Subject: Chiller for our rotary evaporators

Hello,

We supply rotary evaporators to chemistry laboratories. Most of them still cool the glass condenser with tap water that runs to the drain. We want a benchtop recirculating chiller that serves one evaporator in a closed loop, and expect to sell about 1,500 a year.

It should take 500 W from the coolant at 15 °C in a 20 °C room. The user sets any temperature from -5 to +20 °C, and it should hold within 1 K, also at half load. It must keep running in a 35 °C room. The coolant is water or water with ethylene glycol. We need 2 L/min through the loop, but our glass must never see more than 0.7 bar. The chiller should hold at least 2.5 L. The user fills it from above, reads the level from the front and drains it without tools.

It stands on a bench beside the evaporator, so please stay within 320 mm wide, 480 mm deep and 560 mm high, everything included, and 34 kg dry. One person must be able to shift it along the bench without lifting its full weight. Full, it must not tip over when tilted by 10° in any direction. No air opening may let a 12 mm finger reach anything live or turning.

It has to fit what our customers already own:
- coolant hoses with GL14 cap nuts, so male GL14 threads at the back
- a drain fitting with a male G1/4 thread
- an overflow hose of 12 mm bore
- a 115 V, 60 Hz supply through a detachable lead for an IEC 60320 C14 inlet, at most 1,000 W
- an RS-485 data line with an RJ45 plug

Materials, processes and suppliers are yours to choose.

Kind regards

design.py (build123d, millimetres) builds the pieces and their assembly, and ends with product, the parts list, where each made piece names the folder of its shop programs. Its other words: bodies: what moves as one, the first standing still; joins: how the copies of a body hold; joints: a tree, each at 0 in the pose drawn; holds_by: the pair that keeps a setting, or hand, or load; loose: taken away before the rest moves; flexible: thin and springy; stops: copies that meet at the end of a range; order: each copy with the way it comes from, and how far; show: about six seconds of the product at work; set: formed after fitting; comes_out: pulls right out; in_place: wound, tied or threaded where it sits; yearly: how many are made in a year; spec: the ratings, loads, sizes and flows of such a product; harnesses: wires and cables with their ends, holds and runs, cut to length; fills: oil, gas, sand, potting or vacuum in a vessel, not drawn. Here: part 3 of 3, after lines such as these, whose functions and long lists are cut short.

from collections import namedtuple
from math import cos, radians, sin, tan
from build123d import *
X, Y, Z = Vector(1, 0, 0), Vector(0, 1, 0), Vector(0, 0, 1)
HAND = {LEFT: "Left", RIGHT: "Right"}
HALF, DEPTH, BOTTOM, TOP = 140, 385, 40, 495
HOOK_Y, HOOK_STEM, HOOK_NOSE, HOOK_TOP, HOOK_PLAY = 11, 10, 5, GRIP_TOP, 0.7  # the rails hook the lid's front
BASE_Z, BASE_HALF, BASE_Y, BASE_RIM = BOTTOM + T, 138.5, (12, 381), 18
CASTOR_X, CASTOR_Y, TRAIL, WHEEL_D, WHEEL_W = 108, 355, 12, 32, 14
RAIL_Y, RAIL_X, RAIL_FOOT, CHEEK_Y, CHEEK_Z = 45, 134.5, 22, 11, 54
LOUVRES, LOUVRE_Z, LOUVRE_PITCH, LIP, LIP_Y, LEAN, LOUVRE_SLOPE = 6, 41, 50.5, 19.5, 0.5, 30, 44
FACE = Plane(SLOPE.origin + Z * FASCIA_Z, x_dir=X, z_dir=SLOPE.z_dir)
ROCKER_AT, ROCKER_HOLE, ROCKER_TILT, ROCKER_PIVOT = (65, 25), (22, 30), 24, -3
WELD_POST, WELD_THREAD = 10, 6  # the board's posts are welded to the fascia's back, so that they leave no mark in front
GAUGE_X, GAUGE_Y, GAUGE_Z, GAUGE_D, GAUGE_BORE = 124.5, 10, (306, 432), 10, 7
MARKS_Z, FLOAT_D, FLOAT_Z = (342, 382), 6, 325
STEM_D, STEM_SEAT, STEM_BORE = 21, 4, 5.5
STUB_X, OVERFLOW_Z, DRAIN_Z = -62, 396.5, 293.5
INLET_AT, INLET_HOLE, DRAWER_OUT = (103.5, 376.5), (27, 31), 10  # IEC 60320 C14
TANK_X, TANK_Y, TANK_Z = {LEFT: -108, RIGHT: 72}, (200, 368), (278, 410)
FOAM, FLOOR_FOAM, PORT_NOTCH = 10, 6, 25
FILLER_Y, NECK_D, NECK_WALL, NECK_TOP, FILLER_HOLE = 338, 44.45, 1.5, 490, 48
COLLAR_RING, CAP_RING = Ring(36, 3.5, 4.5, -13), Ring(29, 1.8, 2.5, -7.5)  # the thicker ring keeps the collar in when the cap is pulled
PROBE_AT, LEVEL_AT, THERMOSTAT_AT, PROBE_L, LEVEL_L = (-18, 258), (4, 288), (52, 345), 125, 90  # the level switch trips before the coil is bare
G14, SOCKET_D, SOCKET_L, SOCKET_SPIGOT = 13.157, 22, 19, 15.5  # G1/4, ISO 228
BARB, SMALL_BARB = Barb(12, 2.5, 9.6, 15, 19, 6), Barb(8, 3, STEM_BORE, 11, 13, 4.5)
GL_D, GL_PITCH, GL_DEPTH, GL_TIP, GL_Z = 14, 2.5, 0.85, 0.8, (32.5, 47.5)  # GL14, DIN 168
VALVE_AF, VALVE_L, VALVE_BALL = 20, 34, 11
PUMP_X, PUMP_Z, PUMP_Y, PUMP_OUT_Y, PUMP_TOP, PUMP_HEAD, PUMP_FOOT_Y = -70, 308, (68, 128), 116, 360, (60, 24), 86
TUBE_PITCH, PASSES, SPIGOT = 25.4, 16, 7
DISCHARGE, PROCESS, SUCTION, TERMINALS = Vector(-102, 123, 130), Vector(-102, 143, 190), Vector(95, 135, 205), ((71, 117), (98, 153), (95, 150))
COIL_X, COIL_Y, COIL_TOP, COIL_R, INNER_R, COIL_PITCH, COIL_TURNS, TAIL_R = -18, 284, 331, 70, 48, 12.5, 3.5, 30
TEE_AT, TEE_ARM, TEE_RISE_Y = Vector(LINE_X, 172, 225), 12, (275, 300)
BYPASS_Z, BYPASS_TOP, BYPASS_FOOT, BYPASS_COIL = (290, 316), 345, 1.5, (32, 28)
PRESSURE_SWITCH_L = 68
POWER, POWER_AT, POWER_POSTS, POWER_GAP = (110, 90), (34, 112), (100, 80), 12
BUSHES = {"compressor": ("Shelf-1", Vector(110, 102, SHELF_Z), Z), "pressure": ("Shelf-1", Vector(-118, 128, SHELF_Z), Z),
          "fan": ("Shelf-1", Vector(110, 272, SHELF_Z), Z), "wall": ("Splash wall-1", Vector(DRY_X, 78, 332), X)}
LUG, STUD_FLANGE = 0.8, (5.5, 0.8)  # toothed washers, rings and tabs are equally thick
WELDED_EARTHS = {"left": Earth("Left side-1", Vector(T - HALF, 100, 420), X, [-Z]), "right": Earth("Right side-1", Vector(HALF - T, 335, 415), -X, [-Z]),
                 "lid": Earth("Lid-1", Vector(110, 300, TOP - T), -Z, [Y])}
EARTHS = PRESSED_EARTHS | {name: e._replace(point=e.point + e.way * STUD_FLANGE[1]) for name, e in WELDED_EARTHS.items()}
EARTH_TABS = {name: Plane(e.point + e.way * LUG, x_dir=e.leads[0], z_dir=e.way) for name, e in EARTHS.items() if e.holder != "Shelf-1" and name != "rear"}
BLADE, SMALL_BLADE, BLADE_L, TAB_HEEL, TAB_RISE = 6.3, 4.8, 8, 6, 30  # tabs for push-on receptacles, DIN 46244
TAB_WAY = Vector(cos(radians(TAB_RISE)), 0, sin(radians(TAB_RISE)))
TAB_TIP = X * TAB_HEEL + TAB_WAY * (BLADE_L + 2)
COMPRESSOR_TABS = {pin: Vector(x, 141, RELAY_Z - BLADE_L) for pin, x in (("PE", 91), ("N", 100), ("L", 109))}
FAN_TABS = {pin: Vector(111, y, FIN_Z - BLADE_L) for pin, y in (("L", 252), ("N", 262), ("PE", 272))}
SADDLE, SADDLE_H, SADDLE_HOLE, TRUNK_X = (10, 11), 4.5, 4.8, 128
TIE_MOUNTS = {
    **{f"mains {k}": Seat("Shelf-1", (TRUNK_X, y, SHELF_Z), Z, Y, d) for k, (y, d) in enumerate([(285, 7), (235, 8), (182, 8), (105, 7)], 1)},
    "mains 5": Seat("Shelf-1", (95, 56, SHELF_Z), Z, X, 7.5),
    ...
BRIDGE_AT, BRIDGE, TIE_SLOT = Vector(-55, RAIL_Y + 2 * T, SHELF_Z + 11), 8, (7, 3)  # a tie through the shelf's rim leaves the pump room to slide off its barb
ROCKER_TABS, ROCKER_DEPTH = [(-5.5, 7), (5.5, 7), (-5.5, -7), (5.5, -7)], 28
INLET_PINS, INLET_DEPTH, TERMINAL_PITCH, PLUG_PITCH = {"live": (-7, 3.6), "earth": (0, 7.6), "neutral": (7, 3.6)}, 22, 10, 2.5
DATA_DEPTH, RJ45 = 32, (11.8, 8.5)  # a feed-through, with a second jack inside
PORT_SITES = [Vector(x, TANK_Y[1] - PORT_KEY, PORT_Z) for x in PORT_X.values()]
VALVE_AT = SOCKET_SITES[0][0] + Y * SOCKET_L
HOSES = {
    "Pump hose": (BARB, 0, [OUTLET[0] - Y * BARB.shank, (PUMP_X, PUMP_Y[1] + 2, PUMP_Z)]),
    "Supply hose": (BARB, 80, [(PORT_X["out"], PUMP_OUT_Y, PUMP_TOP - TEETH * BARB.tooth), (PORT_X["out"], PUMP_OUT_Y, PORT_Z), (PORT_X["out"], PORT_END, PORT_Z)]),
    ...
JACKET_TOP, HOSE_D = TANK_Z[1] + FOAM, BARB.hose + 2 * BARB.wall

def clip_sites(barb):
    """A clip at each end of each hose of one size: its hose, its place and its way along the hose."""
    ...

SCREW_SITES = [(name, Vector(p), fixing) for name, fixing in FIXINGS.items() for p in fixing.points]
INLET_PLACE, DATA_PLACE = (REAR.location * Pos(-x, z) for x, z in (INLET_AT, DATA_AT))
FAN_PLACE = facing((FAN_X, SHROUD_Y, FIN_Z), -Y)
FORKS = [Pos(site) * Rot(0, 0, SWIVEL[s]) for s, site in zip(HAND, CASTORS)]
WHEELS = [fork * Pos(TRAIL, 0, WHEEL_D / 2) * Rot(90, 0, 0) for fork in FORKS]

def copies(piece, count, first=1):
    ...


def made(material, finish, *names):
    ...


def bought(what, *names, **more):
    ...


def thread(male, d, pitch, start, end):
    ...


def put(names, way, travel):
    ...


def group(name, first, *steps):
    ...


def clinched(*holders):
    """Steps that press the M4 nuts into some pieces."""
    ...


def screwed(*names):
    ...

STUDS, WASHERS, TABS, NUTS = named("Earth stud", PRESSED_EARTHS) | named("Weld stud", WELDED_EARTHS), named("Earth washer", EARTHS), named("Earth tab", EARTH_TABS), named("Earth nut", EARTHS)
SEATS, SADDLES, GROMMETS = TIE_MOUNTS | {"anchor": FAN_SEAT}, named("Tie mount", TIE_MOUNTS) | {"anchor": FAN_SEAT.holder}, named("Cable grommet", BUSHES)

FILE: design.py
def earthed(holder):
    """Steps that fit a piece's earth studs and washers, and a tab with its nut. A ring's nut follows the wiring."""
    return [step for name, e in EARTHS.items() if e.holder == holder
            for step in (put(STUDS[name], e.way if name in WELDED_EARTHS else -e.way, 15), *(put(stack[name], e.way, 15) for stack in (WASHERS, TABS, NUTS)[:3 if name in TABS else 1]))]


def saddled(*holders):
    """Steps that fit the grommets and tie mounts of some pieces."""
    return [put(names[name], way, 12) for sites, names in ((BUSHES, GROMMETS), (TIE_MOUNTS, SADDLES)) for name, (holder, _, way, *_) in sites.items() if holder in holders]


FOAMS = {"Front": ("Tank body-1", -Y), "Rear": ("Tank body-1", Y), "Floor": ("Tank body-1", -Z), "Left": ("Left tank end-1", -X), "Right": ("Right tank end-1", X),
         "Top": ("Tank top-1", Z), "Strip": ("Tank top-1", Z), "Upstand": ("Tank body-1", -Y)}  # what each is stuck to, and on which side
CLIPS = [(f"{piece}-{k}", hose) for piece, size in (("Clip", BARB), ("Small clip", SMALL_BARB)) for k, (hose, _, _) in enumerate(clip_sites(size), 1)]
HOSE_ENDS = {"Pump hose": ("Barb-2", "Pump-1"), "Supply hose": ("Pump-1", "Port-2"), "Return hose": ("Port-1", "Barb-3"),
             "Gauge hose": ("Gauge stem-1", "Small barb-1"), "Vent hose": ("Gauge stem-2", "Small barb-2")}
# What each wrap's tape is stuck to: metal, or, as nothing sticks to silicone or polypropylene, the foam that it laps on to
WRAPPED = {"Reducer wrap": "Reducer-1", "Accumulator wrap": "Accumulator-1", "Vapour wrap": "Vapour line-1", "Suction wrap": "Suction line-1", "Neck wrap": "Neck-1",
           "Intake wrap": "Front foam-1", "Pump wrap": "Intake wrap-1", "Supply wrap": "Pump wrap-1", "Return wrap": "Top foam-1"}
KEY_COPIES = [*copies("Green key", 3), "Red key-1"]
LABELS = [*copies("Rating label", 2), "Port label-1", *copies("Tag", 2)]
SLATS = [*copies("Louvre", LOUVRES), "Fascia-1"]
HAIRPINS, BENDS = copies("Hairpin", PASSES // 2), copies("Return bend", PASSES // 2 - 1)
FLOAT_SEAT = STEM_SEAT + (FLOAT_D ** 2 - STEM_BORE ** 2) ** 0.5 / 2
FLOAT_RANGE = [GAUGE_Z[0] + FLOAT_SEAT - FLOAT_Z, GAUGE_Z[1] - FLOAT_SEAT - FLOAT_Z]
PAINT, STEEL, BLACK = "#e4e3da paint", "stainless steel", "black plastic"


# Wiring: all of it lies inside the cabinet

def socket_of(board, ref, **more):
    return {"board": f"{board} board-1", "ref": ref, **more}


def spades(copy, way, tips, size=BLADE, **more):
    """Fully insulated push-on receptacles."""
    return {"on": copy, "by": f"spade {size}", "at": sum(tips.values(), Vector()) / len(tips), "out": way, "pins": tips, **more}


def own_lead(copy, at, way, row):
    return {"on": copy, "by": "lead", "at": at, "out": way, "row": row, "pitch": 2}


def ring(stud, k=0):
    e = EARTHS[stud]
    return {"on": STUDS[stud], "by": "ring M4", "at": e.point + e.way * LUG * (1 + k), "out": e.leads[k].normalized(), "row": e.way}


def earth_tab(panel):
    plane = EARTH_TABS[panel]
    return spades(TABS[panel], plane.from_local_coords(TAB_WAY) - plane.origin, {"1": plane.from_local_coords(TAB_TIP + Z * LUG / 2)})


def ties(*names):
    return {name: {"tie": SADDLES[name], "at": Vector(s.point) + s.up * (SADDLE_H + s.bundle / 2), "along": s.along} for name in names for s in [SEATS[name]]}


def tape(copy, at, along):
    return {"by": "tape", "on": copy, "at": at, "along": along}


def drop(bush):
    """Where a sleeve begins, to lead wires down through a grommet."""
    return {"at": THROUGH[bush] + Z * 6, "along": -Z}


def sleeved(*via):
    return {"via": via, "cover": "sleeve"}


THROUGH = {name: point for name, (_, point, _) in BUSHES.items()}
INLET_TIPS = {pin: Plane(INLET_PLACE).from_local_coords((*at, -INLET_DEPTH - BLADE_L)) for pin, at in INLET_PINS.items()}
ROCKER_TIPS = {pin: FACE.from_local_coords((ROCKER_AT[0] + x, ROCKER_AT[1] + y, -ROCKER_DEPTH)) for pin, (x, y) in zip(("1a", "2a", "1b", "2b"), ROCKER_TABS)}
SENSOR_TOP = TANK_Z[1] + SOCKET_L + 16
LIVE, NEUTRAL, EARTH, BOND = "AWG16 600 V brown", "AWG16 600 V blue", "AWG16 600 V green-yellow", "AWG18 green-yellow"
MAINS_A, COMPRESSOR_A, FAN_A, PUMP_A, VALVE_A, RELAY_A = 7.4, 5.5, 0.5, 1.25, 0.7, 0.04
LINK = [("+12V", "red", 0.2), ("GND", "black", 0.2), ("COOL", "white", 0.01), ("PUMP", "yellow", 0.01), ("BYPASS", "violet", 0.01), ("SAFE", "orange", 0.01)]
WIRED = SADDLES["ledge 2"]  # the last piece before mains and earth leads are laid
HARNESSES = [
    {"name": "Mains", "after": WIRED,
     "ends": {"inlet": spades("Inlet-1", -Y, {pin: INLET_TIPS[pin] for pin in ("live", "neutral")}, after="@rear"), "rocker": spades("Switch body-1", -FACE.z_dir, ROCKER_TIPS),
              "J1": socket_of("Power", "J1", out=X), "J3": socket_of("Power", "J3", out=X), "earth": ring("motors", 1), "fan": spades("Fan frame-1", -Z, FAN_TABS, SMALL_BLADE)},
     "holds": ties(*(f"mains {k}" for k in range(1, 6)), "anchor") | {"fork": {"at": (114, 318, 366), "along": (0.4, -0.4, -0.8)}, "drop": drop("fan")},
     "runs": [["inlet", 33, "fork"], sleeved("fork", 106, (126, 310, 315), "mains 1", 51, "mains 2", 54, "mains 3", 78, "mains 4", 70, (122, 68, 278), "mains 5"),
              ["mains 5", 115, (70, 60, 298), (65, 68, 340), "rocker"], ["mains 5", 60, (110, 72, 287), "J1"],
              ["mains 3", 80, (115, 138, 289), "J3"], ["mains 3", 38, "earth"],
              ["mains 2", 56, (116, 258, 290), "drop"], sleeved("drop", 114, "anchor"), ["anchor", 105, (126, 282, 115), (116, 262, 100), "fan"]],
     "wires": [["L_IN", "inlet.live", "rocker.1a", LIVE, MAINS_A], ["N_IN", "inlet.neutral", "rocker.2a", NEUTRAL, MAINS_A],
               ["L", "rocker.1b", "J1.1", LIVE, MAINS_A], ["N", "rocker.2b", "J1.2", NEUTRAL, MAINS_A],
               ["L_COOL", "J3.1", "fan.L", "AWG18 brown", FAN_A], ["N", "J3.2", "fan.N", "AWG18 blue", FAN_A], ["PE", "earth.1", "fan.PE", BOND]]},
    # The loop between rail and compressor takes up the shaking, and sheds drips before the cover
    {"name": "Compressor", "after": WIRED,
     "ends": {"J2": socket_of("Power", "J2", out=X), "earth": ring("motors"), "relay": spades("Compressor-1", -Z, COMPRESSOR_TABS)},
     "holds": ties("rail 1", "rail 2", "cord") | {"fork": drop("compressor")},
     "runs": [["J2", 32, "fork"], ["earth", 52, (110, 114, 292), "fork"], sleeved("fork", 95, "rail 1", 71, "rail 2", 95, (116, 72, 93), "cord"), ["cord", 43, "relay"]],
     "wires": [["L_COOL", "J2.2", "relay.L", LIVE, COMPRESSOR_A], ["N", "J2.1", "relay.N", NEUTRAL, COMPRESSOR_A], ["PE", "earth.1", "relay.PE", EARTH]]},
    # The inlet's earth lead has more slack than live and neutral, so that it is the last to be pulled off
    {"name": "Inlet earth", "after": WIRED,
     "ends": {"inlet": spades("Inlet-1", -Y, {"1": INLET_TIPS["earth"]}, after="@rear"), "stud": ring("inlet")},
     "runs": [["inlet", 150, (100, 314, 382), (110, 298, 310), "stud"]], "wires": [["PE", "inlet.1", "stud.1", EARTH]]},
    {"name": "Rear bond", "after": WIRED, "ends": {"shelf": ring("rear bond"), "panel": ring("rear") | {"after": "@rear"}},
     "runs": [["shelf", 52, (108, 372, 282), "panel"]], "wires": [["PE", "shelf.1", "panel.1", BOND]]},
    # Lid and sides lift off on their leads, far enough for a hand to pull the receptacle
    {"name": "Lid bond", "after": "@rear", "ends": {"rear": earth_tab("lid bond"), "lid": earth_tab("lid")},
     "runs": [["rear", 150, (80, 366, 450), (98, 348, 430), (112, 345, 455), "lid"]], "wires": [["PE", "rear.1", "lid.1", BOND]]},
    *({"name": f"{panel.title()} bond", "after": WIRED, "ends": {"stud": ring(stud, k), "tab": earth_tab(panel)}, "runs": [["stud", *way, "tab"]], "wires": [["PE", "stud.1", "tab.1", BOND]]}
      for panel, stud, k, way in (("right", "rear bond", 1, [145, (125, 326, 300), (122, 345, 355)]), ("front", "front bond", 0, [70]), ("left", "front bond", 1, [150, (-122, 64, 300), (-120, 90, 345)]))),
    # Low voltage keeps to the left and the middle, and mains to the right
    {"name": "Pump, valve and pressure switch", "after": "@rear",
     "ends": {"pump": own_lead("Pump-1", (PUMP_X - 12, PUMP_Y[0], PUMP_Z), -Y, X), "valve": own_lead("Bypass valve-1", (-110, TEE_AT.Y - BYPASS_COIL[1] / 2, 300), -Y, X),
              "switch": own_lead("Pressure switch-1", TEE_AT - Z * PRESSURE_SWITCH_L, -Z, Y),
              "J4": socket_of("Power", "J4"), "J6": socket_of("Power", "J6"), "J8": socket_of("Power", "J8")},
     "holds": ties("left", "loads") | {"body": {"tie": "Pressure switch-1", "at": TEE_AT + (11, 0, -61), "along": Z}, "front": {"tie": "Shelf-1", "at": BRIDGE_AT + Y * 3, "along": X},
                                       "fork": {"at": THROUGH["wall"] + (12, 5, 0), "along": (1, 1, 0)}},
     "runs": [["switch", 40, TEE_AT + (6, 0, -81), "body"], sleeved("body", 145, (-106, 164, 205), (-110, 138, 245), THROUGH["pressure"], "left"), ["valve", 65, (-117, 135, 297), "left"],
              {"via": ["left", 98, (-106, 62, 281), "front", 88, (-38, 56, 295), (-41, 70, 325), THROUGH["wall"], "fork"], "cover": "spiral"}, ["pump", 58, (-80, 55, 292), "front"],
              ["fork", 42, "J4"], ["fork", 36, "loads"], ["loads", 58, "J6"], ["loads", 72, "J8"]],
     "wires": [["+12V", "J4.1", "pump.1", "AWG20 red", PUMP_A], ["MOTOR", "J4.2", "pump.2", "AWG20 black", PUMP_A],
               ["+12V", "J6.1", "valve.1", "AWG22 grey", VALVE_A], ["VALVE", "J6.2", "valve.2", "AWG22 grey", VALVE_A],
               ["GUARDED", "J8.1", "switch.1", "AWG22 silicone white", RELAY_A], ["CHAIN", "J8.2", "switch.2", "AWG22 silicone white", RELAY_A]]},
    {"name": "Thermostat", "after": "@rear",
     "ends": {"thermostat": own_lead("Thermostat-1", (*THERMOSTAT_AT, SENSOR_TOP), Z, X), "J7": socket_of("Power", "J7")},
     "holds": {"top 1": tape("Top foam-1", (55, 290, JACKET_TOP + 1.5), Y), "top 2": tape("Strip foam-1", (55, 197, JACKET_TOP + 1.5), Y),
               "wall": tape("Front foam-1", (55, TANK_Y[0] - FOAM - 1.5, 345), Z)},
     "runs": [["thermostat", 78, "top 1", 93, "top 2", 88, (55, 180, 410), "wall", 112, (48, 172, 300), (28, 158, 314), "J7"]],
     "wires": [["CHAIN", "J7.1", "thermostat.1", "AWG22 orange", RELAY_A], ["+12V", "J7.2", "thermostat.2", "AWG22 orange", RELAY_A]]},
    {"name": "Board link", "after": "@rear", "ends": {"power": socket_of("Power", "J5"), "control": socket_of("Control", "J1")}, "holds": ties("link"),
     "runs": [["power", 95, (-9, 120, 340), "link", 75, "control"]],
     "wires": [[net, f"power.{k}", f"control.{k}", f"AWG24 {colour}", amps] for k, (net, colour, amps) in enumerate(LINK, 1)]},
    # Level and data have like plugs; the level lead is too short to reach the data header
    {"name": "Sensors and data", "after": "@rear",
     "ends": {"probe": own_lead("Probe-1", (*PROBE_AT, SENSOR_TOP), Z, X), "level": own_lead("Level switch-1", (*LEVEL_AT, SENSOR_TOP), Z, X),
              "socket": {"on": "Data socket-1", "by": "RJ45", "at": DATA_PLACE.position - Y * DATA_DEPTH, "out": -Y, "row": X},
              "J2": socket_of("Control", "J2"), "J3": socket_of("Control", "J3"), "J4": socket_of("Control", "J4")},
     "holds": ties("data 1", "data 2", "data 3", "ledge 1", "ledge 2") | {"top": tape("Strip foam-1", (-25, 197, JACKET_TOP + 2.5), Y)},
     "runs": [{"via": ["probe", 86, "top"], "cover": "twisted"}, ["level", 120, (0, 255, 455), "top"], {"via": ["top", 70, "ledge 1", 46, "ledge 2"], "cover": "grey spiral"},
              ["socket", 95, "data 1", 118, (86.5, 203, 278), "data 2", 100, "data 3", 110, (-22, 145, 386), "ledge 2"],
              ["ledge 2", 90, "J2"], {"via": ["ledge 2", 75, "J3"], "cover": "twisted"}, ["ledge 2", 65, "J4"]],
     "wires": [["PROBE", "J3.1", "probe.1", "AWG24 PTFE red", 0.001], ["GND", "J3.2", "probe.2", "AWG24 PTFE white", 0.001],
               ["+5V", "J4.1", "level.1", "AWG24 red", 0.02], ["LEVEL", "J4.2", "level.2", "AWG24 green", 0.001], ["GND", "J4.3", "level.3", "AWG24 black", 0.02]],
     "cables": [{"kind": "2x2x0.14 screened data cable", "d": 4.5, "from": "socket", "to": "J2",
                 "cores": [["BUS_A", "4", "1", "yellow", 0.06], ["BUS_B", "5", "2", "green", 0.06], ["GND", "8", "3", "white", 0.06]]}]},
]
G14_MALE = thread(True, G14, 1.337, (0, 0, 0), (0, 0, -10))

product = {
    "name": "Benchtop recirculating chiller",
    "yearly": 1500,
    "pieces": {
        **made("steel DC01", PAINT, "Left side", "Right side", "Lid", "Rear panel", "Left rail", "Right rail", "Louvre", "Fascia"),
        **made("galvanised steel DX51D", "zinc steel", "Base", "Shelf", "Shroud", "End plate", "Splash wall"),
        **made("stainless steel 304", STEEL, "Tank body", "Left tank end", "Right tank end", "Tank top", "Neck", "Dip tube", "Barb", "Small barb", "Socket", "Evaporator"),
        "Hairpin": {"folder": "hairpin", "material": "copper", "finish": "copper", "set": True},
        **made("copper", "copper", "Return bend", "Discharge line", "Condenser line", "Bypass line", "Liquid line", "Vapour line", "Suction line", "Reducer"),
        "Capillary": {"folder": "capillary", "material": "copper", "finish": "copper", "flexible": True},
        **made("aluminium 1050-H14", "aluminium", "Fin pack"),
        **made("foam", "black rubber", *(f"{face} foam" for face in FOAMS), "Air seal"),
        **made("acetal (POM)", BLACK, "Collar", "Cap"),
        **made("acetal (POM)", "white plastic", "Port"),
        **made("PVC", "dark grey plastic", "Gauge stem"),
        **made("PVC", "clear", "Sight tube"),
        **made("rubber EPDM", "#77787c plastic", "Foot"),
        **made("PET", "clear", "Keypad foil", "Port label"),
        **made("PET", "#1d1e26 plastic", "Gauge label"),
        **made("PET", "white plastic", "Rating label", "Tag"),
        **made("FR4", "green plastic", "Control board", "Power board"),
        **bought("hermetic compressor R134a 7.3 cm3, 115 V 60 Hz 450 W with start relay, overload and tabs 6.3", "Compressor", finish="black paint", material="steel", grams=10800),
        **bought("snap-on terminal cover of the compressor", "Terminal cover", finish=BLACK, material="PA6 V0"),
        **bought("compressor mounting grommet 26 x 20", "Mount", finish="black rubber", material="rubber EPDM"),
        **bought("flanged sleeve 11 x 20 for compressor grommet", "Mount sleeve", finish="zinc steel", material="steel"),
        **bought("access valve 1/4 SAE with copper tail and cap", "Access valve", finish="brass", material="brass", grams=25),
        **bought("spun copper filter drier 19 x 90, 1/4 to capillary", "Drier", finish="copper", material="copper", grams=45),
        **bought("nylon P-clip 19 x 12", "Drier clip", finish=BLACK, material="PA6", flexible=True),
        **bought("cable tie 2.5 x 100", "Cable tie", finish=BLACK, material="PA6", flexible=True),
        **bought("suction accumulator 51 x 140, 0.23 l, with standpipe, oil hole and bracket", "Accumulator", finish="black paint", material="steel", grams=300),
        **bought("copper cross 1/4 with sockets", "Cross", finish="copper", material="copper"),
        **bought("high-pressure cut-out with 1/4 tail, opens at 22 bar, 30 V 2 A", "Pressure switch", finish="brass", material="brass", grams=35),
        **bought("hot-gas solenoid valve 1/4 with tails and bracket, seat 1.6, normally closed, 12 V 8 W", "Bypass valve", finish="brass", material="brass", grams=160),
        **bought("closed-cell foam insulating tape", *WRAPPED, finish="black rubber", material="foam"),
        **bought("axial fan 200 x 200 x 60 with guard and tabs 4.8, 115 V 45 W", "Fan frame", finish="black paint", material="aluminium", grams=1000),
        **bought("axial fan 200 x 200 x 60 with guard and tabs 4.8, 115 V 45 W", "Fan rotor", finish=BLACK, material="PA6", grams=400),
        **bought("magnet-coupled centrifugal pump 12 V 15 W, 0.6 bar", "Pump", finish=BLACK, material="PP", grams=380),
        **{name: {"bought": f"silicone hose {barb.hose} x {barb.wall}" + ", moulded as an elbow" * (name == "Return hose"), "finish": "#e8e4dc plastic",
                  "material": "silicone", "flexible": True} for name, (barb, _, _) in HOSES.items()},
        **bought("snap hose clamp 17", "Clip", finish=BLACK, material="PA6", flexible=True),
        **bought("snap hose clamp 14", "Small clip", finish=BLACK, material="PA6", flexible=True),
        **bought("Pt100 temperature probe G1/4, 6 x 125", "Probe", finish=STEEL, material="stainless steel 316", grams=60, threads=[G14_MALE]),
        **bought("optical level switch G1/4, 8 x 90, 5 V", "Level switch", finish=STEEL, material="stainless steel 316", grams=60, threads=[G14_MALE]),
        **bought("immersion thermostat G1/4, 6 x 125, opens at 45 C, 30 V 2 A", "Thermostat", finish=STEEL, material="stainless steel 316", grams=60, threads=[G14_MALE]),
        **bought("mini ball valve G1/4 male-female", "Valve body", finish="chrome", material="brass", grams=70,
                 threads=[thread(True, G14, 1.337, (0, 0, 0), (0, -10, 0)), thread(False, G14, 1.337, (0, VALVE_L, 0), (0, VALVE_L - 11, 0))]),
        **bought("mini ball valve G1/4 male-female", "Valve lever", finish="#a81c24 plastic", material="PA6", grams=12),
        **bought("hollow float ball 6", "Float", finish="red plastic", material="PP", grams=0.06),
        **bought("heat-shrink band 10 x 4", "Level mark", finish=BLACK, material="PVC"),
        **bought("rocker switch, two poles, 22 x 30, 250 V 16 A", "Switch body", finish=BLACK, material="PA6", grams=14),
        **bought("rocker switch, two poles, 22 x 30, 250 V 16 A", "Switch rocker", finish="#0d7f78 plastic", material="PC", grams=3),
        **bought("insulating boot for a rocker 22 x 30", "Switch boot", finish="black rubber", material="TPE"),
        **bought("SMD tact switch 12 x 12 with cap 16 x 16, green", "Green key", finish="#8fb52e plastic", material="PA6"),
        **bought("SMD tact switch 12 x 12 with cap 16 x 16, red", "Red key", finish="#b8142c plastic", material="PA6"),
        **bought("LCD module 60 x 42, I2C, 5 V 0.1 W", "Display", finish="#383a44 plastic", material="glass", grams=30),
        **bought("mains inlet IEC 60320 C14, snap-in, tabs 6.3, with two fuses 5 x 20 T8A", "Inlet", finish=BLACK, material="PA6", grams=20),
        **bought("mains inlet IEC 60320 C14, snap-in, tabs 6.3, with two fuses 5 x 20 T8A", "Fuse drawer", finish=BLACK, material="PA6", grams=5),
        **bought("RJ45 panel socket, D size, screened feed-through", "Data socket", finish="nickel", inside=BLACK, material="zinc", grams=25),
        **bought("swivel castor 32, M6 stem, 25 kg", "Castor head", finish="zinc steel", material="steel", grams=20, threads=[thread(True, 6, 1, (0, 0, BASE_Z), (0, 0, BASE_Z + 7))]),
        **bought("swivel castor 32, M6 stem, 25 kg", "Castor fork", finish="zinc steel", material="steel", grams=20),
        **bought("swivel castor 32, M6 stem, 25 kg", "Castor wheel", finish=BLACK, material="PA6", grams=10),
        **bought("cable grommet 18 x 15", "Cable grommet", finish="black rubber", material="rubber EPDM"),
        **bought("push-in cable tie mount for a 4.8 hole", "Tie mount", finish="white plastic", material="PA6 V0"),
        **bought("earth tab 6.3 x 0.8, angled, for M4, tinned", "Earth tab", finish="nickel", material="brass"),
        **bought("membrane grommet 8", "Capillary grommet", finish="black rubber", material="rubber EPDM"),
        **bought("weld stud ISO 13918 PT M4 x 10", "Weld stud", finish="copper", material="mild steel S235", threads=[thread(True, 4, 0.7, (0, 0, 10), (0, 0, STUD_FLANGE[1]))]),
        **bought("weld stud with inner thread ISO 13918 IT M3 x 10", "Short post", finish="copper", material="mild steel S235",
                 threads=[thread(False, 3, 0.5, (0, 0, WELD_POST), (0, 0, WELD_POST - WELD_THREAD))]),
        **bought("spacer 10 x 6.4 x 7", "Foot spacer", finish="zinc steel", material="steel"),
        **bought("washer 6.4 x 14 x 1.6", "Foot washer", finish="zinc steel", material="steel"),
        **bought("toothed washer DIN 6798 M4", "Earth washer", finish="zinc steel", material="steel"),
        **bought("ISO7380 M4x8", "Screw", finish=STEEL),
        **bought("ISO7380 M3x8", "Socket screw", finish=STEEL),
        **{name: {"bought": what} for name, what in {
            "Board screw": "ISO7380 M3x6", "Foot screw": "ISO7380 M6x16", "Mount bolt": "ISO4017 M6x30",
            "Clinch nut": "CLINCH M4", "Clinch nut M6": "CLINCH M6", "Long post": f"STANDOFF M3x{POWER_GAP}",
            "Earth stud": "STUD M4x12", "Earth nut": "ISO10511 M4", "Socket nut": "ISO4032 M3", "Port nut": "ISO4035 M14x1", "Stem nut": "ISO4035 M12x1",
            "Collar ring": f"ORING {COLLAR_RING.bore}x{COLLAR_RING.cord}", "Cap ring": f"ORING {CAP_RING.bore}x{CAP_RING.cord}"}.items()},
    },
    "bodies": {"frame": ["Base-1"], "cap": ["Cap-1", "Cap ring-1"], "float": ["Float-1"], "rocker": ["Switch rocker-1"], "rotor": ["Fan rotor-1"],
               "lever": ["Valve lever-1"], "drawer": ["Fuse drawer-1"],
               **{f"{part} {k}": [f"Castor {part}-{k}"] for part in ("fork", "wheel") for k in (1, 2)}},
    "joins": [
        *([f"Clinch nut-{k}", f.nut_in, "press"] for k, (_, _, f) in enumerate(SCREW_SITES, 1)),
        *([nut, "Base-1", "press"] for nut in copies("Clinch nut M6", 8)),
        *([post, "Fascia-1", "weld"] for post in copies("Short post", 5)),
        *([post, "Shelf-1", "press"] for post in copies("Long post", 4)),
        *([STUDS[name], e.holder, "weld" if name in WELDED_EARTHS else "press"] for name, e in EARTHS.items()),
        *([SADDLES[name], seat.holder, "snap"] for name, seat in TIE_MOUNTS.items()),
        *([GROMMETS[name], holder, "snap"] for name, (holder, _, _) in BUSHES.items()), ["Terminal cover-1", "Compressor-1", "snap"],
        # TIG welds
        *([slat, f"{hand} rail-1", "weld"] for slat in SLATS for hand in HAND.values()),
        *([f"{hand} tank end-1", other, "weld"] for hand in HAND.values() for other in ("Tank body-1", "Tank top-1")),
        *([piece, "Tank body-1", "weld"] for piece in ("Tank top-1", "Barb-1", "Barb-2", "Socket-1")),
        *([piece, "Tank top-1", "weld"] for piece in ("Neck-1", "Barb-3", *copies("Socket", 3, 2), "Evaporator-1")),
        ["Dip tube-1", "Barb-3", "weld"],
        *([piece, "Right tank end-1", "weld"] for piece in copies("Small barb", 2)),
        *([hairpin, collars, "press"] for hairpin in HAIRPINS for collars in ("Fin pack-1", *copies("End plate", 2))),  # expanded by a mandrel
        # Tube ends are sized with a punch and silver-brazed by torch under nitrogen, not soft-soldered
        *([bend, hairpin, "solder"] for k, bend in enumerate(BENDS) for hairpin in HAIRPINS[k:k + 2]),
        *([a, b, "solder"] for run in (["Access valve-1", "Compressor-1", "Discharge line-1", "Cross-1", "Condenser line-1", HAIRPINS[0]],
                                       ["Cross-1", "Bypass valve-1", "Bypass line-1", "Reducer-1"], ["Cross-1", "Pressure switch-1"],
                                       [HAIRPINS[-1], "Liquid line-1", "Drier-1", "Capillary-1", "Reducer-1", "Evaporator-1", "Vapour line-1", "Accumulator-1",
                                        "Suction line-1", "Compressor-1"])
          for a, b in zip(run, run[1:])),
        *([f"{face} foam-1", wall, "glue"] for face, (wall, _) in FOAMS.items()),
        ["Air seal-1", "Base-1", "glue"], ["Air seal-2", "Shelf-1", "glue"],
        *([f"{name}-1", ground, "glue"] for name, ground in WRAPPED.items()),
        ["Drier clip-1", "Drier-1", "clamp"], ["Cable tie-1", "Capillary-1", "tie"], ["Cable tie-1", "Liquid line-1", "tie"],
        *([mount, "Compressor-1", "snap"] for mount in copies("Mount", 4)),
        *([f"{hose}-1", end, "clamp"] for hose, ends in HOSE_ENDS.items() for end in ends),
        *([clip, f"{hose}-1", "clamp"] for clip, hose in CLIPS),
        *([stem, "Sight tube-1", "glue"] for stem in copies("Gauge stem", 2)),  # solvent cement
        *([mark, "Sight tube-1", "glue"] for mark in copies("Level mark", 2)),  # shrunk on
        # Thread sealant seals and locks the G1/4 threads; a spanner undoes them
        *([piece, socket, "glue"] for piece, socket in zip(("Valve body-1", "Probe-1", "Level switch-1", "Thermostat-1"), copies("Socket", 4))),
        ["Keypad foil-1", "Fascia-1", "glue"], ["Switch boot-1", "Switch body-1", "press"],
        *([piece, "Control board-1", "solder"] for piece in ["Display-1", *KEY_COPIES]),
        *([label, "Rear panel-1", "glue"] for label in LABELS),
        ["Gauge label-1", "Right side-1", "glue"],
        ["Switch body-1", "Fascia-1", "snap"], ["Inlet-1", "Rear panel-1", "snap"], ["Capillary grommet-1", "Shelf-1", "snap"],
        ["Collar ring-1", "Neck-1", "press"],  # held by the O-ring's friction, and pulled out before the lid comes off
    ],

    "joints": [
        {"name": "cap", "type": "slide", "on": "frame", "moves": "cap", "at": (0, FILLER_Y, TOP), "axis": Z, "range": [0, 40], "loose": True},
        {"name": "level", "type": "slide", "on": "frame", "moves": "float", "at": (GAUGE_X, GAUGE_Y, FLOAT_Z), "axis": Z, "range": FLOAT_RANGE, "holds_by": "load"},
        {"name": "mains", "type": "hinge", "on": "frame", "moves": "rocker", "at": FACE.from_local_coords((*ROCKER_AT, ROCKER_PIVOT)), "axis": -X, "range": [0, ROCKER_TILT],
         "holds_by": ["Switch body-1", "Switch rocker-1"]},
        {"name": "fan", "type": "hinge", "on": "frame", "moves": "rotor", "at": FAN_PLACE.position, "axis": -Y},
        {"name": "drain", "type": "hinge", "on": "frame", "moves": "lever", "at": VALVE_AT + Y * VALVE_BALL, "axis": Z, "range": [0, 90], "holds_by": ["Valve body-1", "Valve lever-1"]},
        {"name": "fuses", "type": "slide", "on": "frame", "moves": "drawer", "at": INLET_PLACE.position - Z * 9.5, "axis": Y, "range": [-DRAWER_OUT, 12], "comes_out": True},
        *({"name": f"swivel {k}", "type": "hinge", "on": "frame", "moves": f"fork {k}", "at": fork.position + Z * (WHEEL_D + 3), "axis": Z} for k, fork in enumerate(FORKS, 1)),
        *({"name": f"roll {k}", "type": "hinge", "on": f"fork {k}", "moves": f"wheel {k}", "at": wheel.position, "axis": Plane(wheel).z_dir} for k, wheel in enumerate(WHEELS, 1)),
    ],
    "stops": [
        *({"joint": "level", "at": at, "between": ["Float-1", stem]} for at, stem in zip(FLOAT_RANGE, copies("Gauge stem", 2))),
        *({"joint": "mains", "at": at, "between": ["Switch rocker-1", "Switch body-1"]} for at in (0, ROCKER_TILT)),
        *({"joint": "drain", "at": at, "between": ["Valve lever-1", "Valve body-1"]} for at in (0, 90)),
        {"joint": "fuses", "at": -DRAWER_OUT, "between": ["Fuse drawer-1", "Inlet-1"]},
    ],
    "order": [
        {"put": ["Base-1"]}, *clinched("Base-1"), put(copies("Clinch nut M6", 4), Z, 10), put(copies("Clinch nut M6", 4, 5), -Z, 10),
        put(copies("Foot", 2), -Z, 10), put(copies("Foot spacer", 2), -Z, 45), put(copies("Foot washer", 2), -Z, 40), put(copies("Foot screw", 2), -Z, 55),
        *(put([f"Castor {part}-{k}" for part in ("head", "fork", "wheel")], -Z, 15) for k in (1, 2)),
        group("condenser", "Fin pack-1", put("End plate-1", -X, 10), put("End plate-2", X, 10), *clinched("End plate-1", "End plate-2"),
              put(HAIRPINS, X, 240), put(BENDS, -X, 15),
              group("shroud", "Shroud-1", *clinched("Shroud-1")), put("@shroud", -Y, 30), *screwed("Left end plate", "Right end plate")),
        put("Air seal-1", Z, 10), put("@condenser", Z, 30), *screwed("shroud"),
        put(["Fan frame-1", "Fan rotor-1"], -Y, 30), *screwed("fan"),
        group("compressor", "Compressor-1", put("Access valve-1", -X, 15), *saddled("Compressor-1"), put(copies("Mount", 4), -Z, 15), put(copies("Mount sleeve", 4), Z, 200)),
        put("@compressor", Z, 220), put(copies("Mount bolt", 4), Z, 35),
        group("discharge", "Cross-1", put("Discharge line-1", -Y, 15), put("Condenser line-1", Y, 15), put("Pressure switch-1", -Z, 15)), put("@discharge", -X, 45),
        group("liquid", "Liquid line-1", put("Drier-1", -Z, 15)), {"put": ["@liquid"], "path": [X * -8, Z * 5, X * -40]},
        group("suction", "Accumulator-1", *clinched("Accumulator-1"), put("Suction line-1", -Z, 15)), {"put": ["@suction"], "path": [Z * 8, X * 30, Z * 220]},
        # The front is powder coated once it is welded, before anything else goes on
        group("front", "Left rail-1", *(put(slat, X, 10) for slat in SLATS), put("Right rail-1", X, 10), *clinched("Left rail-1", "Right rail-1"),
              put(copies("Short post", 5), -FACE.z_dir, 15), *earthed("Left rail-1"), *saddled("Right rail-1"),
              group("control", "Control board-1", put(["Display-1", *KEY_COPIES], FACE.z_dir, 10)), put("@control", -FACE.z_dir, 50),
              put(copies("Board screw", 5), -FACE.z_dir, 40), put("Keypad foil-1", FACE.z_dir, 20),
              put(["Switch body-1", "Switch rocker-1"], FACE.z_dir, 40)),
        {"put": ["@front"], "path": [Z * 6, Y * -80]}, *screwed("Left rail foot", "Right rail foot"),
        group("shelf", "Shelf-1", *clinched("Shelf-1"), put(copies("Long post", 4), -Z, 15), *earthed("Shelf-1"), *saddled("Shelf-1"), put("Air seal-2", -Z, 10)),
        {"put": ["@shelf"], "path": [Y * (RAIL_FOOT + 3), Z * 220]}, *screwed("shelf", "Left rail shelf", "Right rail shelf", "accumulator"),
        group("tank", "Tank body-1", put("Left tank end-1", -X, 10), put("Right tank end-1", X, 10),
              put(["Barb-1", "Socket-1"], Y, 10), put("Barb-2", -Y, 10), put(copies("Small barb", 2), X, 10),
              group("tank top", "Tank top-1", put(["Barb-3", *copies("Socket", 3, 2)], Z, 10), put("Dip tube-1", -Z, 15), put("Neck-1", Z, 10), put("Evaporator-1", -Z, 70)),
              put("@tank top", Z, 210), *(put(f"{face} foam-1", FOAMS[face][1], 45) for face in ("Front", "Rear", "Floor", "Right"))),
        put("@tank", Z, 230), *screwed("Left tank", "Right tank"),
        group("feed", "Reducer-1", put("Bypass line-1", -X, 10), put("Bypass valve-1", -Z, 10)), put("@feed", Z, 320), *screwed("bypass"), put("Vapour line-1", Z, 300),
        # The annealed capillary is led through its grommet by hand. The foam near the joints follows the brazing and the leak test
        put("Capillary grommet-1", Z, 10), {"put": ["Capillary-1"], "in_place": "threaded"}, {"put": ["Cable tie-1"], "in_place": "tied"},
        {"put": ["Drier clip-1"], "in_place": "opened"}, *screwed("drier"),
        put("Left foam-1", Y, 200), put("Top foam-1", Z, 90), {"put": ["Strip foam-1"], "path": [Y * -60, Z * 100]},
        put(["Probe-1", "Level switch-1", "Thermostat-1"], Z, 135), put(copies("Port", 2), Y, 40), put(copies("Port nut", 2), -Y, 35),
        {"put": ["Upstand foam-1"], "path": [X * -2, Y * -35, Z * 80]},
        group("pump", "Pump-1", put("Pump hose-1", Y, 25)), {"put": ["@pump"], "path": [Y * -19, Z * 20, X * 50, Z * 220]}, *screwed("pump"),
        put("Splash wall-1", Z, 220), *screwed("splash"), put("Power board-1", Z, 220), put(copies("Board screw", 4, 6), Z, 10),
        # Mains goes in before the hoses that lie over it. The boot is threaded on the wires, and slides home over their receptacles
        *saddled("Splash wall-1"), put([NUTS[name] for name, e in EARTHS.items() if e.holder == "Shelf-1"], Z, 230), put("Switch boot-1", -FACE.z_dir, 30), put("Terminal cover-1", X, 50),
        group("gauge", "Sight tube-1", put(copies("Level mark", 2), Z, 100), put("Float-1", Z, 110), put("Gauge stem-1", -Z, 10), put("Gauge stem-2", Z, 10)),
        put("@gauge", -Y, 80), put(copies("Stem nut", 2), Y, 30),
        # The hoses are bent and pushed onto their barbs
        *({"put": [f"{hose}-1"], "in_place": "threaded"} for hose in list(HOSES)[1:]), {"put": [clip for clip, _ in CLIPS], "in_place": "opened"},
        *({"put": [f"{name}-1"], "in_place": "wound"} for name in WRAPPED),
        group("rear", "Rear panel-1", *clinched("Rear panel-1"), *earthed("Rear panel-1"),
              put(["Inlet-1", "Fuse drawer-1"], Y, 35), put("Data socket-1", Y, 25),
              put(copies("Socket screw", 2), Y, 12), put(copies("Socket nut", 2), -Y, 25), put(LABELS, Y, 10)),
        put("@rear", Y, 60), *screwed("rear"), put(NUTS["rear"], -Y, 60), put(["Valve body-1", "Valve lever-1"], Y, 15),
        # Each panel is powder coated between its weld stud and its washer
        *(group(panel.lower(), f"{panel}-1", *earthed(f"{panel}-1")) for panel in ("Left side", "Right side", "Lid")),
        put("@left side", -X, 30), {"put": ["@right side"], "path": [X * 14, Y * -16, X * 50]},
        *screwed(*(f"{hand} side {place}" for hand in HAND.values() for place in ("top", "foot", "rear"))), put("Gauge label-1", -Y, 10),
        {"put": ["@lid"], "path": [Y * (HOOK_NOSE + HOOK_PLAY / 2), Z * 50]}, *screwed("lid"),
        group("collar", "Collar-1", put("Collar ring-1", -Z, 15)), put("@collar", Z, 30),
        group("cap", "Cap-1", put("Cap ring-1", -Z, 12)), put("@cap", Z, 25),
    ],
    "show": [{"move": {"cap": 40}, "seconds": 0.8}, {"move": {"level": 55}, "seconds": 1.2}, {"move": {"cap": 0, "fuses": -DRAWER_OUT}, "seconds": 0.6},
             {"move": {"mains": ROCKER_TILT}, "seconds": 0.4}, {"move": {"fan": 1440}, "seconds": 1.8, "steady": True},
             {"move": {"mains": 0, "drain": 90}, "seconds": 0.6}, {"move": {"level": 0}, "seconds": 0.8}],
    "harnesses": HARNESSES,
    "spec": {
        "size": [2 * HALF, 420, 506], "grams": 30000, "volts": 115, "watts": 850, "ip": 20, "bar": 0.6, "range_c": [-10, 25], "meets": ["water", "ethylene glycol"],
        "wetted": ["Tank body-1", "Left tank end-1", "Right tank end-1", "Tank top-1", "Evaporator-1", "Pump-1", "Sight tube-1", "Float-1", "Valve body-1", "Probe-1",
                   "Level switch-1", "Thermostat-1", "Dip tube-1", *copies("Port", 2), *copies("Barb", 3), *copies("Small barb", 2), *copies("Socket", 4),
                   *copies("Gauge stem", 2), *(f"{hose}-1" for hose in HOSES)],
        "mates": [*([port, "GL14", site + Y * GL_Z[1], Y] for port, site in zip(copies("Port", 2), PORT_SITES)), ["Valve body-1", "G1/4", VALVE_AT + Y * VALVE_L, Y],
                  ["Barb-1", "hose 12"], ["Inlet-1", "IEC 60320 C14"], ["Data socket-1", "RJ45"]],
        "loads": [{"in": "Evaporator-1", "bar": 25}, {"in": "Hairpin-1", "bar": 25}, {"in": "Discharge line-1", "bar": 25}, {"joint": "drain", "newtons": 30}],
        "flows": [
            {"of": "water", "bar": 0.6, "in": PORT_SITES[0] + Y * (GL_Z[1] - 3), "out": PORT_SITES[1] + Y * (GL_Z[1] - 3), "bore": 7},
            {"of": "water", "bar": 0.02, "in": (COIL_X, COIL_Y, DRAIN_Z), "out": VALVE_AT + Y * (VALVE_L - 3), "open": {"drain": 90}, "shut": {"drain": 0}, "bore": 7},
            {"of": "R134a", "bar": 25, "in": DISCHARGE, "out": SUCTION, "bore": 1},
        ],
    },
    "fills": [{"in": "Tank body-1", "of": "water", "litres": 3}],  # the sealed circuit also holds 320 g of R134a
}
